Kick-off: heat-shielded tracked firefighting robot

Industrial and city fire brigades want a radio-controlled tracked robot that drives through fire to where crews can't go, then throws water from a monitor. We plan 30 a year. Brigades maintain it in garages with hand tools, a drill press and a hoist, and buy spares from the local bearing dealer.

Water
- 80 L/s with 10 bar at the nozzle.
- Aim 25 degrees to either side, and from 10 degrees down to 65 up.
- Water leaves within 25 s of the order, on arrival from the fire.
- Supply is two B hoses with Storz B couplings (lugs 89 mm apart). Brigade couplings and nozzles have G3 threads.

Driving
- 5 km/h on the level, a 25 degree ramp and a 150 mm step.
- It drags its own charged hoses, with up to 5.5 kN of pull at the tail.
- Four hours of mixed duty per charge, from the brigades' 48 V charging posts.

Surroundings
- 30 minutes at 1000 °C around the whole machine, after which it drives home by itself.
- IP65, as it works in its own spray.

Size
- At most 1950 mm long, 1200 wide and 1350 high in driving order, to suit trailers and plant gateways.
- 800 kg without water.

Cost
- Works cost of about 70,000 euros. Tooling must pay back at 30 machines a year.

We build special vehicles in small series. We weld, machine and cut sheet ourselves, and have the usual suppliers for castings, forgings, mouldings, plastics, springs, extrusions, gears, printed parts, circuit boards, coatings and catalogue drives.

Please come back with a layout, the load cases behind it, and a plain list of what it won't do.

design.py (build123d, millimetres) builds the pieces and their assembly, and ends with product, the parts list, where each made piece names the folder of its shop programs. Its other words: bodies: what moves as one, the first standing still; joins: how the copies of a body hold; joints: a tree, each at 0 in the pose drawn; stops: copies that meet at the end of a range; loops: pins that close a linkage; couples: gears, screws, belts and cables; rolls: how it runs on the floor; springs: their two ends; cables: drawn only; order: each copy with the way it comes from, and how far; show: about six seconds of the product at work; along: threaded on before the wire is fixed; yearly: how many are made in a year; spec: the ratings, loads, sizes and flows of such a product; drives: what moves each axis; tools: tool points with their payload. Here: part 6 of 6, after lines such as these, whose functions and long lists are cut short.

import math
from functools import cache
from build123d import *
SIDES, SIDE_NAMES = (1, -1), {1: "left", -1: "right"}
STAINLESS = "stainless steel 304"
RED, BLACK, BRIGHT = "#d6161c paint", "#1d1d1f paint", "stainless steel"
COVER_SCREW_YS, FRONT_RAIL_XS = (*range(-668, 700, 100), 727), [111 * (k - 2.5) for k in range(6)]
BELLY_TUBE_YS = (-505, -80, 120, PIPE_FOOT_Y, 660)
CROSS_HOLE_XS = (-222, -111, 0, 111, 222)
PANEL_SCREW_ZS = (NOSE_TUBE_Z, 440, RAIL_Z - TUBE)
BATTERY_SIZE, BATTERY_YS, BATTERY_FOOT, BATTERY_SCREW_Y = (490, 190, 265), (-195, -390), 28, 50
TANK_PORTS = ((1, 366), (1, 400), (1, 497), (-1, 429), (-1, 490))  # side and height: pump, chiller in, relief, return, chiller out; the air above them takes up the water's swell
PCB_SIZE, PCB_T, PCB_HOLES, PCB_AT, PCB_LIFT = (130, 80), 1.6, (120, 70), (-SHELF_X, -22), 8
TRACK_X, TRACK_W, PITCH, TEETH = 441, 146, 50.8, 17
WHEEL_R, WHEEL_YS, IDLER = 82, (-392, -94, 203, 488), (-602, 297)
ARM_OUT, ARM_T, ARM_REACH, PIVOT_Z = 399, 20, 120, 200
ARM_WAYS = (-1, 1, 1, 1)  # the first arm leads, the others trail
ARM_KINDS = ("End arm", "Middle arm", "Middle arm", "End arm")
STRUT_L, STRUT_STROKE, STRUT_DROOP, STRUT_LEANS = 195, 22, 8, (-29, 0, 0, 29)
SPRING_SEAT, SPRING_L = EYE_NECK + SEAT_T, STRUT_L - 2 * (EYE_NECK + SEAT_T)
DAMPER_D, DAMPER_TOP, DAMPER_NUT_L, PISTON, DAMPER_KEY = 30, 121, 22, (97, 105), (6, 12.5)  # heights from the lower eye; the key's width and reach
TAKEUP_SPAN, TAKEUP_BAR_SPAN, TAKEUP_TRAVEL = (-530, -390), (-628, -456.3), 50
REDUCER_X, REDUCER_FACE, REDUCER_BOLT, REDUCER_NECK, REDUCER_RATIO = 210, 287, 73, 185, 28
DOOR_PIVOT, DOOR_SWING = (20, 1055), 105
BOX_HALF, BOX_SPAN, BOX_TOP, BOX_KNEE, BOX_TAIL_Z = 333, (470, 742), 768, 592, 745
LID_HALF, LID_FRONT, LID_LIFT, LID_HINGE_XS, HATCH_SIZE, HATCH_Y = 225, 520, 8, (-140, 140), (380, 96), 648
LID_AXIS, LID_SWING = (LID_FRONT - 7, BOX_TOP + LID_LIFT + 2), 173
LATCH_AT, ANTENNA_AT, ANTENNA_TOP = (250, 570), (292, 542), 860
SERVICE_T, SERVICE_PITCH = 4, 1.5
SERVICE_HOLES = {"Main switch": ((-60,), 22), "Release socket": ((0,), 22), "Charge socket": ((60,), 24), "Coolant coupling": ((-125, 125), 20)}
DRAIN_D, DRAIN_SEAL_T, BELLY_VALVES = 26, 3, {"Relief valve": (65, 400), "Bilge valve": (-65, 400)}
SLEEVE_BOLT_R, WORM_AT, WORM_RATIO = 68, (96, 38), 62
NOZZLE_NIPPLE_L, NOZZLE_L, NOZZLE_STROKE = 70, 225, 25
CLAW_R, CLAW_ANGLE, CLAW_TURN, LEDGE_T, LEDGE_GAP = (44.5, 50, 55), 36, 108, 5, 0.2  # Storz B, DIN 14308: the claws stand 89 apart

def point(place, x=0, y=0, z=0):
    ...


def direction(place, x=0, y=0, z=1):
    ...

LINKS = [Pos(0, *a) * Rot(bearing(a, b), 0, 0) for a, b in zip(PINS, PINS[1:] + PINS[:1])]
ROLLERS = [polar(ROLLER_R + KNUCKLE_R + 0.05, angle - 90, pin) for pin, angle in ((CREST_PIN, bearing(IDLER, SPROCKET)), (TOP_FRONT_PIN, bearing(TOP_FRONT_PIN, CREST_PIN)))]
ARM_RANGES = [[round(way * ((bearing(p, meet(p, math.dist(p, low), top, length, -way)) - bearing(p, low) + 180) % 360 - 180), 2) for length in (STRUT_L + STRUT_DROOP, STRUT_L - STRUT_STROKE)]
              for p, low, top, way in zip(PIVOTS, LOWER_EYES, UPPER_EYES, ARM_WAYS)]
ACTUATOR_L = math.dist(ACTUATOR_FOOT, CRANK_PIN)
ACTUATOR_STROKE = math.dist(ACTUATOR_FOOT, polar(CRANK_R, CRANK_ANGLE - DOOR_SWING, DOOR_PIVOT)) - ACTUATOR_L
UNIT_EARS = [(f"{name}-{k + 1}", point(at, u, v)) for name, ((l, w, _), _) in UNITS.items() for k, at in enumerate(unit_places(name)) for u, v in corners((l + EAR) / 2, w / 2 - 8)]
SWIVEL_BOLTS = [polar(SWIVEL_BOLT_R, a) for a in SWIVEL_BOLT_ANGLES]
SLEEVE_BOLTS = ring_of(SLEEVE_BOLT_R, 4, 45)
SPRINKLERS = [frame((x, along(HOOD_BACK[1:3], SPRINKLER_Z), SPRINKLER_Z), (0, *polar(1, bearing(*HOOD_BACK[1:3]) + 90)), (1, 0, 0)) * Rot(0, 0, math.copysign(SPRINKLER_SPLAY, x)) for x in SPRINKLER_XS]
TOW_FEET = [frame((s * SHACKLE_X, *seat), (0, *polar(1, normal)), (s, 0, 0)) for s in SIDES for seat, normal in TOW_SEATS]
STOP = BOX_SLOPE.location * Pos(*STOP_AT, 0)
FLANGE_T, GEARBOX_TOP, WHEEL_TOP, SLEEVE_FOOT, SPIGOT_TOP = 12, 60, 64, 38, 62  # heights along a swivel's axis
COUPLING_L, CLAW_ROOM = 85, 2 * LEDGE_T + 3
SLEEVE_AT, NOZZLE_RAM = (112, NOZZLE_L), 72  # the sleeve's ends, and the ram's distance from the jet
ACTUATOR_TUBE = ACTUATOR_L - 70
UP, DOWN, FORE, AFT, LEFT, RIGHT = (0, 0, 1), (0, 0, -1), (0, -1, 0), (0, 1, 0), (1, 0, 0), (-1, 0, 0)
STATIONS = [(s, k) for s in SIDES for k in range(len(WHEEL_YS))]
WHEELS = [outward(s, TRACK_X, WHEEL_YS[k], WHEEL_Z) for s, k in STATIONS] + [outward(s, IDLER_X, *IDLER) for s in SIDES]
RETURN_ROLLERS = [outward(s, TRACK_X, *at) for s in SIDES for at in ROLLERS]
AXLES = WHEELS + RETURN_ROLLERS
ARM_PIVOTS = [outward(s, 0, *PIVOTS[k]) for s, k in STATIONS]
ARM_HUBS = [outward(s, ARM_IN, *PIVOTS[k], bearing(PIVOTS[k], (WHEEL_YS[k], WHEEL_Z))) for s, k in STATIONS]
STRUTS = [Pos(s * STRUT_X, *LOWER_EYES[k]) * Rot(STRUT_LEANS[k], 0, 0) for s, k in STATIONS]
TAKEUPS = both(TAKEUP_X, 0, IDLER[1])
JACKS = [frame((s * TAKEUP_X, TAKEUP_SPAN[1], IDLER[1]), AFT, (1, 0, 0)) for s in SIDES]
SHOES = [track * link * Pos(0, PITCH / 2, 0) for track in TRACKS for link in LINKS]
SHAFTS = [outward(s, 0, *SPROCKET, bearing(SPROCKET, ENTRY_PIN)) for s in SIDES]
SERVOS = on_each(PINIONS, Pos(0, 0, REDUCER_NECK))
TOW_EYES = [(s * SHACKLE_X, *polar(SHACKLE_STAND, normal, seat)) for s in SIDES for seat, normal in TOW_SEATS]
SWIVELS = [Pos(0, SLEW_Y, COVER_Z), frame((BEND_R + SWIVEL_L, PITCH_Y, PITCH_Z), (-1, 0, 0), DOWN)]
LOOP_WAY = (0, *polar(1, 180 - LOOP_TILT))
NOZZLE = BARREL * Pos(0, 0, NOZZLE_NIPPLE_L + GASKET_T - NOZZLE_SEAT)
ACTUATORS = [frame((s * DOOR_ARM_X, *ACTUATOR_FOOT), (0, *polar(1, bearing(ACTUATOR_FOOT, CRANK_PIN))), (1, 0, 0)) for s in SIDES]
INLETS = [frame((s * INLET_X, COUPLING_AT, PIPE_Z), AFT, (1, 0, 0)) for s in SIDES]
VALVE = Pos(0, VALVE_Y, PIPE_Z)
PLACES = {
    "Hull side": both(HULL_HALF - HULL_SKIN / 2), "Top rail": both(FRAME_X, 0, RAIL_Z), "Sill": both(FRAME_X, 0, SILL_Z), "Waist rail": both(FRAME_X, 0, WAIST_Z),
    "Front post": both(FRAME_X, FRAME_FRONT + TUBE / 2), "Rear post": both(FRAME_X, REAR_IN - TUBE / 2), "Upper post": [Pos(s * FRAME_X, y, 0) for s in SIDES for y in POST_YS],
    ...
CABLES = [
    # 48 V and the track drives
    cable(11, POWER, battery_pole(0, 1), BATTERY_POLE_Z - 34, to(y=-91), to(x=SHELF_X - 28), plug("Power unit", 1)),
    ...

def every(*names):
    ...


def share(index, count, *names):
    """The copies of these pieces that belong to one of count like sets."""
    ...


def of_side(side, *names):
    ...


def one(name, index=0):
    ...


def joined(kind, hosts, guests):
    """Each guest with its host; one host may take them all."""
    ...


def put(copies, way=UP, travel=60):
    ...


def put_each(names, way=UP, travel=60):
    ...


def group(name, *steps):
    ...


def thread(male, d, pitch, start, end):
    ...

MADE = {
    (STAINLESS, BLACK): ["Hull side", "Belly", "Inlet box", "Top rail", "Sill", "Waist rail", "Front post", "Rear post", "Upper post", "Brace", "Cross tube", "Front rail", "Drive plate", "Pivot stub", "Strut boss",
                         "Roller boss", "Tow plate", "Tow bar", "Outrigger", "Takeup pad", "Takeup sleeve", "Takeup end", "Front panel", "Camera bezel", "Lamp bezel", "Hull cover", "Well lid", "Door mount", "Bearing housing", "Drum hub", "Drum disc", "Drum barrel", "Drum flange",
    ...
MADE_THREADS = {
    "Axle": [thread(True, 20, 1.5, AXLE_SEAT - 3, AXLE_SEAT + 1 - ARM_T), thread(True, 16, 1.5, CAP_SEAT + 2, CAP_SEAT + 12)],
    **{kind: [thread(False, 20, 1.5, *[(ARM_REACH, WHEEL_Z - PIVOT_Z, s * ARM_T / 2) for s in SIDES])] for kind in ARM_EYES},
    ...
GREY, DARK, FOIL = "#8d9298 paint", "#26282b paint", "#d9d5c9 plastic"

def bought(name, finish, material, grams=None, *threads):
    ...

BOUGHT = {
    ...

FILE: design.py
    **{name: bought(label, finish, material, 90, thread(True, SERVICE_HOLES[name][1], SERVICE_PITCH, 0, -8)) for name, label, finish, material in (
        ("Main switch", "main switch 60 V 10 A, M22", "black plastic", "PA6-GF30 V0"), ("Release socket", "socket 24 V 3 A, four poles, M22", "black plastic", "PA6-GF30 V0"),
        ("Charge socket", "charging socket 60 V 40 A, M24", "#e0781c plastic", "PA6-GF30 V0"), ("Coolant coupling", "self-sealing coolant coupling, M20", BRIGHT, STAINLESS))},
    **{name: bought("cranked butt hinge 56 mm", BRIGHT, STAINLESS, 30) for name in ("Box hinge leaf", "Lid hinge leaf")},
    "Latch post": bought("turn latch with friction spring, M5", BRIGHT, STAINLESS, 25, thread(True, 5, 0.8, 0, -7)), "Latch lever": bought("turn latch with friction spring, M5", BRIGHT, STAINLESS, 90),
    **{name: bought("amber reflector glass, cut to size", "#e6c83c paint", "glass", 80) for name in ("Left marker", "Right marker")},
    "Tray spacer": bought("ceramic spacer 16 x 6.6 x 16.5", FOIL, "ceramic", 9),
    **{name: bought("slit silicone cable transit, pierced to order", "black rubber", "silicone", grams) for name, grams in (("Left transit", 58), ("Right transit", 66), ("Rear transit", 185))},
    "Standoff": bought("hexagon standoff M3 x 8, male and female", "brass", "brass C360", 2, thread(True, 3, 0.5, 0, -4), thread(False, 3, 0.5, PCB_LIFT, 2)),
}

# ---- Bodies, joints and drives
BODIES, JOINTS, LOOPS, COUPLES, SPRINGS, STOPS, DRIVES = {"hull": every("Belly")}, [], [], [], [], [], []
X_AXIS = (1, 0, 0)


def joint(name, on, copies, at, axis=X_AXIS, kind="hinge", **more):
    """A joint, and the body of the same name that it moves."""
    BODIES[name] = copies
    JOINTS.append({"name": name, "type": kind, "on": on, "moves": name, "at": list(at), "axis": list(axis), **more})


def axle_parts(index):
    return share(index, len(AXLES), "Axle", "Bearing spacer", "Axle nut", "Wheel bearing inner")


def wheel_parts(index):
    rim = share(index, len(WHEELS), "Wheel hub", "Outer disc", "Inner disc", "Wheel screw") if index < len(WHEELS) else share(index - len(WHEELS), len(RETURN_ROLLERS), "Return roller", "Roller ring", "Roller screw")
    return rim + share(index, len(AXLES), "Hub cap", "Hub seal", "Wheel bearing outer")


def wheel_joint(name, on, index, side):
    joint(name, on, wheel_parts(index), point(AXLES[index]))
    COUPLES.append({"follows": name, "drive": f"{SIDE_NAMES[side]} sprocket", "between": [wheel_parts(index)[index < len(WHEELS)], of_side(side, "Sprocket ring")[index < len(WHEELS)]], "belt": of_side(side, "Track chain")[0]})


ARMS = [one(ARM_KINDS[k], sum(ARM_KINDS[j] == ARM_KINDS[k] for _, j in STATIONS[:n])) for n, (_, k) in enumerate(STATIONS)]
for n, side in enumerate(SIDES):
    hand = SIDE_NAMES[side]
    joint(f"{hand} sprocket", "hull", of_side(side, "Drive shaft", "Reducer key", "Drum key", "Drive bearing cone", "Reducer output", "Drum hub", "Drum disc", "Drum barrel", "Drum flange", "Sprocket ring", "Ring screw", "Ring dowel",
                                              "Sprocket cover", "Sprocket screw", "Shaft washer", "Shaft bolt"), point(SHAFTS[n], z=TRACK_X))
    joint(f"{hand} rotor", "hull", of_side(side, "Servo rotor", "Reducer input"), point(SERVOS[n]), FORE)
    COUPLES.append({"follows": f"{hand} rotor", "drive": f"{hand} sprocket", "ratio": side * REDUCER_RATIO, "between": of_side(side, "Reducer input", "Reducer output"), "unit": True})
    # 9.5 N m rated and 24 peak x 28, at 95%: 1.54 m/s, and 9.2 kN of pull from both tracks
    DRIVES.append({"joint": f"{hand} sprocket", "by": of_side(side, "Servo stator", "Servo rotor"), "rated": 250, "peak": 635, "speed": 640, "brake": True})
    # The lock nut is slackened first, and a worn track lets the idler go 10 further forward
    joint(f"{hand} jack", "hull", of_side(side, "Jack bolt", "Jack nut", "Jack lock nut"), point(JACKS[n]), FORE, range=[0, 180 * TAKEUP_TRAVEL], holds_by=of_side(side, "Jack lock nut", "Takeup end"))
    joint(f"{hand} takeup", "hull", of_side(side, "Takeup bar") + axle_parts(len(STATIONS) + n), point(TAKEUPS[n], y=IDLER[0]), AFT, "slide", range=[0, TAKEUP_TRAVEL])
    COUPLES.append({"follows": f"{hand} takeup", "drive": f"{hand} jack", "ratio": 2 / 360, "between": of_side(side, "Takeup bar", "Jack bolt")})
    STOPS.append({"joint": f"{hand} takeup", "at": TAKEUP_TRAVEL, "between": [one("Takeup bar", n), of_side(side, "Jack nut")[1]]})
    wheel_joint(f"{hand} idler", f"{hand} takeup", len(STATIONS) + n, side)
    for k in range(len(ROLLERS)):
        wheel_joint(f"{hand} roller {k + 1}", "hull", len(WHEELS) + len(ROLLERS) * n + k, side)
for n, (side, k) in enumerate(STATIONS):
    arm, strut, rod_end = [f"{SIDE_NAMES[side]} {part} {k + 1}" for part in ("arm", "strut", "strut rod")]
    joint(arm, "hull", [ARMS[n], *share(n, len(STATIONS), "Arm hub", "Arm bush", "Eye screw"), one("Grease nipple", n), one("Strut ball", 2 * n)] + axle_parts(n),
          point(ARM_PIVOTS[n], z=ARM_OUT - ARM_T / 2), (ARM_WAYS[k], 0, 0), range=ARM_RANGES[k])
    joint(strut, "hull", [one("Strut eye", 2 * n + 1), *share(n, len(STATIONS), "Strut shroud", "Shroud floor", "Shroud liner", "Damper rod")], point(STRUTS[n], z=STRUT_L))
    joint(rod_end, strut, [one("Strut eye", 2 * n), *share(n, len(STATIONS), "Strut cup", "Cup floor", "Damper body")], point(STRUTS[n], z=DAMPER_TOP), direction(STRUTS[n]), "slide", range=[-STRUT_DROOP, STRUT_STROKE])
    LOOPS.append({"between": [rod_end, arm], "at": point(STRUTS[n]), "axis": X_AXIS})
    SPRINGS.append({"copy": one("Strut spring", n), "from": [rod_end, point(STRUTS[n], z=SPRING_SEAT)], "to": [strut, point(STRUTS[n], z=SPRING_SEAT + SPRING_L)]})
    STOPS += [{"joint": arm, "at": at, "between": share(n, len(STATIONS), "Damper rod", "Damper body")} for at in ARM_RANGES[k]]
    wheel_joint(f"{SIDE_NAMES[side]} wheel {k + 1}", arm, n, side)
for n, at in enumerate(TOW_EYES):
    joint(f"shackle {n + 1}", "hull", [one("Shackle", n), one("Shackle pin", n)], at, slack=True)
for n, at in enumerate(PLACES["Inlet cap"]):
    joint(f"inlet cap {n + 1}", "hull", [one("Inlet cap", n)], point(at), FORE, range=[0, CLAW_TURN], holds_by=share(n, 2, "Coupling seal", "Inlet cap"))
    STOPS += [{"joint": f"inlet cap {n + 1}", "at": turn, "between": share(n, 2, "Inlet cap", "Hose coupling")} for turn in (0, CLAW_TURN)]
joint("valve", "hull", every("Valve ball", "Valve motor output"), point(VALVE), UP, range=[0, 90])
DRIVES.append({"joint": "valve", "by": every("Valve motor case", "Valve motor output"), "rated": 100, "peak": 130, "speed": 15, "brake": True})

joint("door", "hull", every("Door skin", "Left door return", "Right door return", "Door arm", "Door bush", "Crank bush", "Door board", "Door strip", "Left door seal", "Right door seal", "Sill seal"),
      (0, *DOOR_PIVOT), (-1, 0, 0), range=[0, DOOR_SWING])
for n, side in enumerate(SIDES):
    case, ram = f"{SIDE_NAMES[side]} actuator", f"{SIDE_NAMES[side]} actuator rod"
    joint(case, "hull", [one("Actuator case", n)], point(ACTUATORS[n]))
    joint(ram, case, [one("Actuator rod", n), one("Clevis pin", 2 * n + 1), one("Clevis clip", 2 * n + 1)], point(ACTUATORS[n], z=ACTUATOR_TUBE), direction(ACTUATORS[n]), "slide", range=[0, round(ACTUATOR_STROKE, 1)])
    LOOPS.append({"between": [ram, "door"], "at": point(ACTUATORS[n], z=ACTUATOR_L), "axis": X_AXIS})
# Two rams of 2.5 kN on the crank's shortest lever of 47 mm; only the left one is named
DRIVES.append({"joint": "door", "by": ["Actuator case-1", "Actuator rod-1"], "rated": 235, "peak": 280, "speed": 9, "brake": True})

DOOR_OPEN = {"door": DOOR_SWING}
joint("slew", "hull", [*share(0, 2, "Worm wheel", "Swivel sleeve", "Swivel liner", "Sleeve screw"), *every("Elbow")[3:6], "Loop pipe-1", *share(1, 2, "Swivel spigot", "Swivel seal", "Worm housing", "Worm motor case", "Worm motor screw"),
                       *every("Pitch screw", "Pitch nut")], point(SWIVELS[0], z=WHEEL_TOP), UP, range=[-30, 30], after=DOOR_OPEN)
joint("pitch", "slew", ["Elbow-7", *share(1, 2, "Worm wheel", "Swivel sleeve", "Swivel liner", "Sleeve screw"), "Pipe gasket-4", *every("Nozzle nipple", "Nozzle body", "Imager bracket", "Imager", "Imager screw")],
      point(SWIVELS[1], z=WHEEL_TOP), (-1, 0, 0), range=[-15, 75], after=DOOR_OPEN)
joint("spray", "pitch", every("Nozzle sleeve"), point(NOZZLE, z=SLEEVE_AT[0]), AFT, "slide", range=[0, NOZZLE_STROKE])

for n, (name, on) in enumerate((("slew", "hull"), ("pitch", "slew"))):
    joint(f"{name} worm", on, share(n, 2, "Worm", "Worm motor rotor"), point(SWIVELS[n], 0, *WORM_AT), direction(SWIVELS[n], 1, 0, 0))
    COUPLES.append({"follows": f"{name} worm", "drive": name, "ratio": WORM_RATIO, "between": share(n, 2, "Worm", "Worm wheel"), "unit": True})
    # 0.19 N m x 16 in the motor's gear head x 62, at 28% overall
    DRIVES.append({"joint": name, "by": share(n, 2, "Worm motor case", "Worm motor rotor"), "rated": 53, "peak": 150, "speed": 18, "brake": True})
DRIVES.append({"joint": "spray", "by": every("Nozzle body", "Nozzle sleeve"), "rated": 400, "peak": 600, "speed": 5, "brake": True})
joint("latch", "hull", every("Latch lever"), (*LATCH_AT, BOX_TOP + LID_LIFT), UP, holds_by=every("Latch lever", "Latch post"))
joint("service lid", "hull", every("Service lid", "Lid board", "Lid hinge leaf") + share(1, 2, "Hinge screw") + share(2, 3, "Weld nut M4"), (0, *LID_AXIS), range=[0, LID_SWING], after={"latch": 90}, holds_by="hand")
STOPS += [{"joint": "service lid", "at": 0, "between": every("Lid board", "Service box")}, {"joint": "service lid", "at": LID_SWING, "between": every("Service lid", "Hood back")}]

# ---- Joins: all welds are TIG; the boards, the blanket and the glass are bonded with refractory cement
SIDE_TUBES = ("Top rail", "Sill", "Waist rail", "Front post", "Rear post", "Upper post", "Brace", "Drive plate")
SIDE_BOSSES = ("Pivot stub", "Strut boss", "Roller boss", "Outrigger", "Takeup pad")


def run_of(*copies):
    """Pieces welded one to the next."""
    return [[a, b, "weld"] for a, b in zip(copies, copies[1:])]


CROSS_TUBES = every("Cross tube")
NOSE_AND_TAIL_TUBES = CROSS_TUBES[-2:]  # welded tight all along
RIVETED_TUBES = [tube for tubes, nuts in ((CROSS_TUBES[:-2], SIDES), (NOSE_AND_TAIL_TUBES[:1] + every("Front rail"), CROSS_HOLE_XS), (every("Front post"), PANEL_SCREW_ZS),
                                           (every("Front rail"), FRONT_RAIL_XS), (NOSE_AND_TAIL_TUBES[1:], CROSS_HOLE_XS), (every("Top rail"), COVER_SCREW_YS))
                 for tube in tubes for _ in nuts]
JOINS = [
    *[j for name in SIDE_TUBES + SIDE_BOSSES for j in joined("weld", every("Hull side"), every(name))],
    *joined("weld", every("Sill"), every("Brace")), *joined("weld", every("Waist rail"), every("Brace")), *joined("weld", every("Waist rail"), every("Upper post")),
    *[j for name in ("Front post", "Rear post", "Upper post", "Drive plate") for j in joined("weld", every("Top rail"), every(name))],
    *joined("weld", every("Takeup pad"), every("Takeup sleeve")), *joined("weld", every("Takeup sleeve"), every("Takeup end")),
    *joined("weld", every("Strut shroud", "Strut cup"), every("Shroud floor", "Cup floor")),
    *joined("weld", every("Belly"), every("Hull side", "Inlet box", "Tow bar")), *joined("weld", every("Hull side"), every("Tow bar")), *joined("weld", every("Tow plate"), every("Tow lug")),
    *joined("weld", every("Hull cover"), every("Door mount")),
    *[[one("Cross tube", k), one(name, n), "weld"] for n in range(2) for k, name in enumerate(["Sill"] * len(BELLY_TUBE_YS) + ["Front post", "Top rail"])], *joined("weld", every("Front rail"), every("Top rail")),
    *[j for n in range(2) for j in run_of(*share(n, 2, "Drum hub", "Drum disc", "Drum barrel", "Drum flange")) + run_of("Tee-1", one("Elbow", n), one("Inlet nipple", n))],
    *run_of("Tee-1", "Main pipe-1", "Valve body-1", "Elbow-3", "Riser-1", "Riser flange-1"), *joined("weld", ["Riser-1", "Main pipe-1", "Main pipe-1"], every("Branch socket")),
    *run_of("Swivel sleeve-1", "Elbow-4", "Loop pipe-1", "Elbow-5", "Elbow-6", "Swivel spigot-2"), *run_of("Swivel sleeve-2", "Elbow-7", "Nozzle nipple-1", "Imager bracket-1"),
    *[j for name in ("Tank trough", "Tank top") for j in joined("weld", every(name), every("Tank side", "Right tank side", "Tank baffle"))], *run_of("Tank trough-1", "Tank top-1"),
    *joined("weld", every("Door skin"), every("Left door return", "Right door return", "Door arm")),
    *joined("weld", every("Hood back"), every("Left hood side", "Right hood side", "Rear deck")), *joined("weld", every("Rear deck"), every("Service box", "Service box end")),
    *joined("weld", every("Service box"), every("Service box end")), *joined("weld", every("Front deck"), every("Left fascia", "Right fascia", "Lifting lug")), *run_of("Left fascia-1", "Right fascia-1"),
    *[j for hand in ("Left", "Right") for j in run_of(*every(f"{hand} fender", f"{hand} shoulder", f"{hand} shoulder front"))], *joined("weld", every("Left fender", "Right fender"), every("Fender tab")),
    *joined("weld", ARMS, every("Arm hub")), *joined("press", every("Arm hub"), every("Arm bush")[::2]), *joined("press", ARMS, every("Arm bush")[1::2]),
    *joined("glue", every("Strut shroud"), every("Shroud liner")), *joined("overmould", every("Track cleat"), every("Track pad")),
    *joined("press", [one(name, n) for n in range(2) for name in ("Drum flange", "Drum disc")], every("Ring dowel")),
    *[j for name in ("Door bush", "Crank bush") for j in joined("press", every("Door arm"), every(name))],
    *[j for name in ("Wheel bearing outer", "Hub seal") for j in joined("press", every("Wheel hub", "Return roller"), every(name))],
    *joined("press", every("Drive shaft"), every("Drive bearing cone")), *[j for name in ("Drive bearing cup", "Shaft seal") for j in joined("press", every("Bearing housing"), every(name))],
    *joined("weld", every("Belly"), NOSE_AND_TAIL_TUBES), *run_of("Main pipe-1", "Pipe foot-1"), *joined("weld", every("Rear deck", "Service box", "Service lid"), every("Weld nut M4")),
    *joined("weld", every("Rear deck"), every("Weld nut M5")[:-1]), *run_of("Service box-1", every("Weld nut M5")[-1]),
    *[[rivet_nut, tube, "crimp"] for rivet_nut, tube in zip(every("Rivet nut"), RIVETED_TUBES)],  # they are upset with a pulling tool
    *joined("press", every("Hull cover"), every("Left transit", "Right transit", "Rear transit")), *joined("press", every("Swivel sleeve"), every("Swivel liner")),
    *joined("glue", every("Belly"), every("Floor board", "Nose board", "Rear board")), *joined("glue", every("Hull side"), every("Left side board", "Right side board")),
    *joined("glue", every("Front panel"), every("Front board")), *joined("glue", every("Hull cover", "Well lid"), every("Top board", "Well board")),
    *joined("glue", every("Door skin"), every("Door board", "Door strip", "Left door seal", "Right door seal", "Sill seal")), *joined("glue", every("Hull cover"), every("Sill board", "Foot seal", "Deck seal")),
    *joined("glue", every("Hood back board", "Rear deck", "Service box"), every("Roof seal", "Deck board", "Box board")), *run_of("Service box-1", "Stop boss-1"),
    *joined("glue", every("Hood back", "Left hood side", "Right hood side", "Service lid"), every("Hood back board", "Left hood board", "Right hood board", "Lid board")),
    *joined("glue", every("Left fascia", "Right fascia", "Camera bezel"), every("Left marker", "Right marker", "Camera window")),
    *joined("glue", every("Right tank side"), every("Tank probe")), *joined("glue", ["Top rail-1", "Front post-1"], every("Cover gasket", "Panel gasket")),
]


# ---- Order of assembly
def per_side(steps):
    """The steps that steps(side, outward, inward) gives, for the left and then the right."""
    return [step for s in SIDES for step in steps(s, (s, 0, 0), (-s, 0, 0))]


def put_side(side, names, way, travel=60):
    return [put(of_side(side, name), way, travel) for name in names]


def side_frame(s, out, inward):
    return [group(f"{SIDE_NAMES[s]} hull side", of_side(s, "Hull side"), *put_side(s, SIDE_TUBES, inward), *put_side(s, SIDE_BOSSES + ("Takeup sleeve",), out), put(of_side(s, "Takeup end"), AFT))]


def tow_steps(n):
    out = direction(TOW_FEET[n])
    return [group(f"tow lug {n + 1}", [one("Tow plate", n)], put([one("Tow lug", n)], out)), put([f"@tow lug {n + 1}"], out), put(share(n, len(TOW_FEET), "Tow bolt"), out)]


def track_drive(s, out, inward):
    cones, cups, keys = [of_side(s, name) for name in ("Drive bearing cone", "Drive bearing cup", "Drum key")]
    key_ways, motor = [direction(SHAFTS[SIDES.index(s)], way, 0, 0) for way in SIDES], f"{SIDE_NAMES[s]} geared motor"
    return [*put_side(s, ("Housing gasket", "Bearing housing", "Housing screw"), out, 120), put([one("Grease nipple", len(STATIONS) + SIDES.index(s))], DOWN, 20),
            put([cones[1], cups[1]], inward, 150), put(of_side(s, "Drive shaft"), inward, 240), put([cones[0], cups[0]], inward, 160),
            put(of_side(s, "Shaft seal"), out, 80), *put_side(s, ("Bearing shim", "Thermal break"), inward, 140),
            put(of_side(s, "Reducer key") + keys[:1], key_ways[0], 20), put(keys[1:], key_ways[1], 20), put(of_side(s, "Reducer post"), inward, 70),
            group(motor, of_side(s, "Reducer housing", "Reducer output", "Reducer input"), put(of_side(s, "Servo stator", "Servo rotor"), FORE), put(of_side(s, "Servo screw"), FORE, 280)),
            put(["@" + motor], inward, 118), put(of_side(s, "Reducer screw"), inward, 220), *[put(of_side(s, name)[:1], inward) for name in ("Shaft washer", "Shaft bolt")]]


def sprocket(s, out, inward):
    rings, dowels, name = of_side(s, "Sprocket ring"), of_side(s, "Ring dowel"), f"{SIDE_NAMES[s]} drum"
    return [group(name, of_side(s, "Drum disc"), *put_side(s, ("Drum hub", "Drum barrel", "Drum flange"), inward, 100), put(dowels[:2], inward, 20), put(dowels[2:], out, 20),
                  put(rings[:1], inward), put(of_side(s, "Ring screw"), inward)),
            put(["@" + name], out, 140), *[put(of_side(s, name)[1:], out) for name in ("Shaft washer", "Shaft bolt")], put(rings[1:], out), *put_side(s, ("Sprocket cover", "Sprocket screw"), out)]


def strut_group(n):
    """The damper is drawn out, so that the second eye has only 3 mm of the spring to pull down."""
    up, dn = direction(STRUTS[n]), direction(STRUTS[n], z=-1)
    cans = [group(f"cup {n + 1}", [one("Strut cup", n)], put([one("Cup floor", n)], dn)),
            group(f"shroud {n + 1}", [one("Strut shroud", n)], put([one("Shroud floor", n)], up), put([one("Shroud liner", n)], dn, 130))]
    return group(f"strut {n + 1}", share(n, len(STATIONS), "Damper body", "Damper rod"), *cans, put([one("Strut spring", n)], up, 150),
                 put([f"@cup {n + 1}"], dn, 150), put([one(name, 2 * n) for name in ("Strut eye", "Strut ball")], dn), put([f"@shroud {n + 1}"], up, 150), put([one(name, 2 * n + 1) for name in ("Strut eye", "Strut ball")], up))


def arm_group(n, out, inward):
    inner, outer = share(n, len(STATIONS), "Arm bush")
    return group(f"arm {n + 1}", [ARMS[n]], put([one("Arm hub", n)], inward), put([inner], inward), put([outer], out), put([one("Grease nipple", n)], direction(ARM_HUBS[n], 1, 0, 0), 20))


def running_gear(s, out, inward):
    stations = [n for n, (side, _) in enumerate(STATIONS) if side == s]
    wheels = stations + [len(STATIONS) + SIDES.index(s)]
    axles = wheels + [len(WHEELS) + len(ROLLERS) * SIDES.index(s) + k for k in range(len(ROLLERS))]
    on_axles = lambda name: put([one(name, n) for n in axles], out, 100)
    bearings = lambda k: put([one(name, 2 * n + k) for n in axles for name in ("Wheel bearing inner", "Wheel bearing outer")], out, 100)
    jack = f"{SIDE_NAMES[s]} jack"
    return [group(jack, of_side(s, "Jack bolt"), put(of_side(s, "Jack lock nut"), FORE, 110)), put(["@" + jack], AFT, 110), *[put([c], FORE, 170) for c in of_side(s, "Jack nut")], put(of_side(s, "Takeup bar"), FORE, 120),
            *[step for n in stations for step in (arm_group(n, out, inward), put([f"@arm {n + 1}"], out), strut_group(n), put([f"@strut {n + 1}"], out, 100))],
            *put_side(s, ("Pivot cap", "Pivot screw", "Eye screw", "Upper eye screw"), out), on_axles("Axle"),
            put([one("Inner disc", n) for n in wheels], out, 100), *[group(f"hub {n + 1}", wheel_parts(n)[:1], put([one("Hub seal", n)], inward, 20)) for n in axles], *[put([f"@hub {n + 1}"], out, 100) for n in axles],
            bearings(0), on_axles("Bearing spacer"), bearings(1), on_axles("Axle nut"), on_axles("Hub cap"),
            put([one("Outer disc", n) for n in wheels] + of_side(s, "Roller ring"), out), put([c for n in wheels for c in share(n, len(WHEELS), "Wheel screw")] + of_side(s, "Roller screw"), out, 80)]


def track(s, out, inward):
    """The chain is wrapped round the wheels and closed by its last pin; cleats and pads are then screwed on from outside, run by run."""
    runs, first = {}, SIDES.index(s) * len(LINKS)
    for k, link in enumerate(LINKS):
        runs.setdefault(tuple(round(v, 4) for v in direction(link, z=-1)), []).append(first + k)
    return [{"put": of_side(s, "Track chain"), "in_place": "wound"},
            *[put([c for k in ks for c in share(k, len(SHOES), name)], outside, 40) for outside, ks in runs.items() for name in ("Track cleat", "Track pad", "Pad screw")]]


def fender_steps(s, out, inward):
    hand = SIDE_NAMES[s].capitalize()
    return [group(f"{hand} fender", every(f"{hand} fender"), put(of_side(s, "Fender tab"), inward), put(every(f"{hand} shoulder")), put(every(f"{hand} shoulder front"), FORE)), put([f"@{hand} fender"], out, 220)]


def swivel_steps(n):
    """The O-rings are stretched over the spigot, for which "opened" stands."""
    way, along_worm = direction(SWIVELS[n]), direction(SWIVELS[n], -1, 0, 0)
    return [*[{"put": [c], "in_place": "opened"} for c in share(n, 2, "Swivel seal")], put(share(n, 2, "Worm housing", "Worm wheel", "Worm"), way, 80),
            put(share(n, 2, "Worm motor case", "Worm motor rotor"), along_worm, 40), put(share(n, 2, "Worm motor screw"), along_worm, 130)]


def round_swivel(n, copies, spots, travel):
    """Fasteners on a swivel's bolt circle: each comes in from the side, and then along the axis."""
    return [{"put": [c], "path": [direction(SWIVELS[n], 0, 0, travel), direction(SWIVELS[n], *((x, 0) if abs(x) > abs(y) + SIDES[n] else (0, y)), 0)]} for c, (x, y) in zip(copies, spots)]


def units(*copies):
    """Boxed units and then their screws."""
    return [put(list(copies), UP, 400), put([screw for screw, (unit, _) in zip(every("Unit screw"), UNIT_EARS) if unit in copies], UP, 400)]


UNDER_DOOR = (0, 1, -1)
ORDER = [
    *per_side(side_frame), {"put": every("Belly")}, *[put([c], direction(at, z=-1), 200) for c, at in zip(every("Tow bar"), TOW_FEET)],
    put(["@left hull side"], LEFT), put(every("Cross tube", "Front rail"), RIGHT, 700), put(["@right hull side"], RIGHT),
    put(every("Inlet box"), AFT), *[step for n in range(len(TOW_FEET)) for step in tow_steps(n)],
    *[put([c for c, at in zip(every("Rivet nut"), PLACES["Rivet nut"]) if direction(at) == way], way, 30) for way in (UP, FORE)],
    put(every(*BELLY_VALVES), DOWN), put(every("Belly nut")),
    {"put": every("Rear board"), "path": [[0, -60, 0], [0, 0, 420]]},
    *[{"put": every(f"{SIDE_NAMES[s].capitalize()} side board"), "path": [[-s * 60, 0, 0], [0, 0, 420]]} for s in SIDES],
    *put_each(("Nose board", "Floor board", "Tray spacer", "Tray", "Tray screw"), UP, 440),
    *units("Power unit-1", "Controller-1"), put(every("Pump shelf", "Radio shelf"), UP, 400), put(every("Shelf screw"), UP, 400),
    *units("Radio-1", "Coolant pump-1", "Fan coil-1"), *put_each(("Standoff", "IO board", "Board screw"), UP, 300),
    group("pipework", every("Tee"), put(["Elbow-1"], LEFT), put(["Elbow-2"], RIGHT), put(every("Inlet nipple"), AFT), put(every("Main pipe"), FORE), put(every("Pipe foot"), DOWN), put(every("Valve body", "Valve ball"), FORE),
          put(["Elbow-3"], FORE), *put_each(("Riser", "Riser flange")), *[put([c], direction(at, 0, 1, 0)) for c, at in zip(every("Branch socket"), PLACES["Branch socket"])]),
    {"put": ["@pipework"], "path": [[0, -160, 0], [0, 0, 400]]}, put(every("Pipe foot screw"), UP, 400), put(every("Inlet seal") + every("Pipe gasket")[:2], AFT), *put_each(("Hose coupling", "Coupling seal"), AFT),
    *[{**put([c], AFT), "turn": {"at": point(at), "axis": FORE, "angle": CLAW_TURN}} for c, at in zip(every("Inlet cap"), PLACES["Inlet cap"])], *put_each(("Drain seal", "Drain valve"), DOWN, 90),
    *units(*every("Servo driver", "Converter")), *per_side(track_drive),
    put(every("Sprinkler valve"), UP, 250), *[{"put": every(*names), "path": [[0, 0, 30], [0, 40, 0], [0, 0, 250]]} for names in (("Valve motor case", "Valve motor output"), ("Valve screw",))],
    {"put": every("Pressure transmitter"), "path": [[0, 70, 0], [0, 0, 200]]},
    group("front panel", every("Front panel"), put(every("Camera gasket", "Lamp gasket"), AFT), put(every("Camera window"), FORE), put(every("Camera bezel", "Lamp bezel"), FORE), put(every("Lamp screw"), FORE),
          put(every("Front camera", "Lamp"), AFT), put(every("Camera screw"), FORE)),
    put(every("Front board", "Panel gasket"), FORE, 80), put(["@front panel"], FORE, 100), put(every("Panel screw"), FORE),
    group("cold store", every("Tank trough"), put(every("Tank baffle"), UP, 300), put(every("Tank top"), (0, 1, 1)), put(every("Tank side"), LEFT), put(every("Right tank side"), RIGHT),
          *[put([c for c, (side, _) in zip(every("Tank elbow"), TANK_PORTS) if side == s], (s, 0, 0), 20) for s in SIDES], put(every("Tank probe"), RIGHT)),
    put(["@cold store"], UP, 400), put(every("Tank screw"), UP, 400),
    put(every("Shackle"), DOWN), {"put": every("Shackle pin"), "path": [[54, 0, 0], [0, 0, -120]]}, *per_side(sprocket), *per_side(running_gear), *per_side(track),
    group("hull cover", every("Hull cover"), put(every("Door mount")), put(every("Top board"), DOWN)), put(every("Cover gasket", "Riser seal")), put(["@hull cover"], UP, 120),
    put(every("Cover screw", "Left transit", "Right transit", "Sill board", "Foot seal", "Deck seal")),
    {"put": ["Battery-1"], "path": [[0, BATTERY_YS[1] - BATTERY_YS[0], 0], [0, 0, 400]]}, put(["Battery-2"], UP, 400), put(every("Battery screw"), UP, 400),
    group("well lid", every("Well lid"), put(every("Well board"), DOWN)), put(every("Well gasket")), put(["@well lid"], UP, 80), put(every("Well screw")),
    *units("Fan coil-2", "Gas sensor-1", "Motor driver-1"), *put_each(("Door cheek", "Actuator fork")), put(every("Cheek screw", "Fork screw")),
    put(["Pipe gasket-3"]), put(["Swivel spigot-1"]), *swivel_steps(0), put(every("Slew screw"), UP, 100),
    group("water loop", ["Swivel sleeve-1"], put(["Elbow-4"]), put(every("Loop pipe"), LEFT), put(["Elbow-5"], LEFT), put(["Elbow-6"], LOOP_WAY), put(["Swivel spigot-2"], RIGHT), put(["Swivel liner-1"], DOWN)),
    put(["@water loop"]), *round_swivel(0, share(0, 2, "Sleeve screw"), SLEEVE_BOLTS, 30),
    *swivel_steps(1), put(every("Pitch screw"), RIGHT, 90), *round_swivel(1, every("Pitch nut"), SWIVEL_BOLTS, -14),
    group("barrel", ["Swivel sleeve-2"], put(["Elbow-7"], RIGHT), put(every("Nozzle nipple"), FORE), put(every("Imager bracket"), RIGHT), put(["Swivel liner-2"], LEFT)),
    put(["@barrel"], RIGHT), *round_swivel(1, share(1, 2, "Sleeve screw"), SLEEVE_BOLTS, 30), put(["Pipe gasket-4"], FORE), put(every("Nozzle body", "Nozzle sleeve"), FORE), *put_each(("Imager", "Imager screw")),
    group("nose", every("Front deck"), put(every("Lifting lug"), DOWN, 120), put(every("Left fascia"), FORE), put(every("Right fascia"), FORE),
          *[put(every(name), direction(PLACES[name][0]), 20) for name in ("Left marker", "Right marker")]),
    put(["@nose"], UP, 260), *per_side(lambda s, out, inward: [put(of_side(s, "Lug screw"), out)]),
    group("door", every("Door skin"), put(every("Left door return"), LEFT), put(every("Right door return"), RIGHT), put(every("Door arm"), UNDER_DOOR, 200), put(every("Door strip"), UNDER_DOOR, 100),
          put(every("Door board"), UNDER_DOOR, 100), put(every("Left door seal", "Right door seal"), UNDER_DOOR, 100), put(every("Sill seal"), (0, 1, -0.2), 100),
          put(share(0, 2, "Door bush", "Crank bush"), LEFT, 30), put(share(1, 2, "Door bush", "Crank bush"), RIGHT, 30), put(every("Door shaft"), LEFT, 760)),
    put(["@door"], UP, 700), put(["Door shaft bolt-1"], LEFT), put(["Door shaft bolt-2"], RIGHT),
    *[put(share(n, 2, "Actuator case", "Actuator rod"), direction(ACTUATORS[n], 0, 1, -0.2), 120) for n in range(2)],
    *per_side(lambda s, out, inward: [put(of_side(s, "Clevis pin"), inward, 36), put(of_side(s, "Clevis clip"), UP, 24)]),
    group("service box", every("Service box"), put(share(1, 3, "Weld nut M4") + every("Weld nut M5")[-1:], DOWN, 20), put(every("Stop boss"), direction(STOP), 20), put(every("Box board"), DOWN, 100)),
    group("hood", every("Hood back"), put(every("Left hood side"), LEFT), put(every("Right hood side"), RIGHT), put(every("Rear deck"), AFT),
          put(share(0, 3, "Weld nut M4") + every("Weld nut M5")[:-1], DOWN, 120), put(["@service box"]), put(every("Service box end")),
          put(every("Sprinkler"), direction(SPRINKLERS[0])), put(every("Sprinkler nut"), direction(SPRINKLERS[0], z=-1)), put(every("Hood back board"), (0, -1, -0.3), 200),
          put(every("Left hood board"), RIGHT, 100), put(every("Right hood board"), LEFT, 100), put(every("Antenna")), put(every("Antenna nut"), DOWN, 200),
          put(every("Roof seal")), put(every("Stop button"), direction(STOP), 90), put(every("Deck board"), DOWN, 120)),
    put(["@hood"], AFT, 1400), put(every("Hood screw")), put(every("Rear transit"), UP, 220),
    group("service panel", every("Service panel"), put(every(*SERVICE_HOLES))), put(["@service panel"], UP, 130), put(every("Service screw"), UP, 120),
    group("service lid", every("Service lid"), put(every("Lid board") + share(2, 3, "Weld nut M4"), DOWN)), put(["@service lid"]), *[put(share(n, 2, "Box hinge leaf", "Lid hinge leaf")) for n in range(2)], put(every("Hinge screw")),
    put(every("Latch post", "Latch lever")), *per_side(fender_steps), put(every("Fender screw")),
    *[{"put": of_side(s, "Tab screw"), "path": [[0, 0, -14], [s * 53, 0, 0], [0, 0, -300]]} for s in SIDES],
]

product = {
    "name": "Heat-shielded tracked firefighting robot",
    "yearly": 30,
    "pieces": {**{name: {"folder": name.lower().replace(" ", "_"), "material": material, "finish": finish, **({"threads": MADE_THREADS[name]} if name in MADE_THREADS else {})}
                  for (material, finish), names in MADE.items() for name in names}, **BOUGHT},
    "bodies": BODIES, "joins": JOINS, "joints": JOINTS, "stops": STOPS, "loops": LOOPS, "couples": COUPLES, "springs": SPRINGS, "drives": DRIVES, "cables": CABLES, "order": ORDER,
    "rolls": {"along": FORE, "wheels": []},  # it rolls on its tracks, and no wheel touches the floor
    "tools": [{"on": "Nozzle sleeve-1", "at": point(NOZZLE, z=NOZZLE_L), "payload_kg": 0}],  # it carries nothing; the jet's 3.6 kN passes through both axes, and stands under "loads"
    "show": [{"move": {"roll": TEETH * PITCH, "left sprocket": 360, "right sprocket": 360}, "seconds": 1.6}, {"move": DOOR_OPEN, "seconds": 1.6},
             {"move": {"slew": 30, "pitch": 35, "valve": 90}, "seconds": 1}, {"move": {"slew": -30, "pitch": 75, "spray": NOZZLE_STROKE}, "seconds": 1.4}, {"move": {"slew": 0, "pitch": 10, "spray": 0}, "seconds": 1}],
    "spec": {"size": [1750, 1100, 1200], "grams": 800000, "volts": 48, "ip": 65, "run_hours": 4, "mates": [["Inlet nipple-1", "G3"], ["Nozzle nipple-1", "G3"]],
             "loads": [{"on": "Nozzle body-1", "newtons": 3600, "way": AFT}, {"on": "Tow lug-2", "newtons": 5500, "way": AFT}, {"joint": "left sprocket", "newton_metres": 450}, {"in": "Main pipe-1", "bar": 10},
                       {"in": "Tank trough-1", "bar": 0.5}],
             "flows": [{"of": "water", "bar": 10, "in": point(INLETS[0], z=COUPLING_L - 30), "out": point(NOZZLE, z=60), "open": {"valve": 90}, "shut": {"valve": 0}, "bore": 65}]},
}
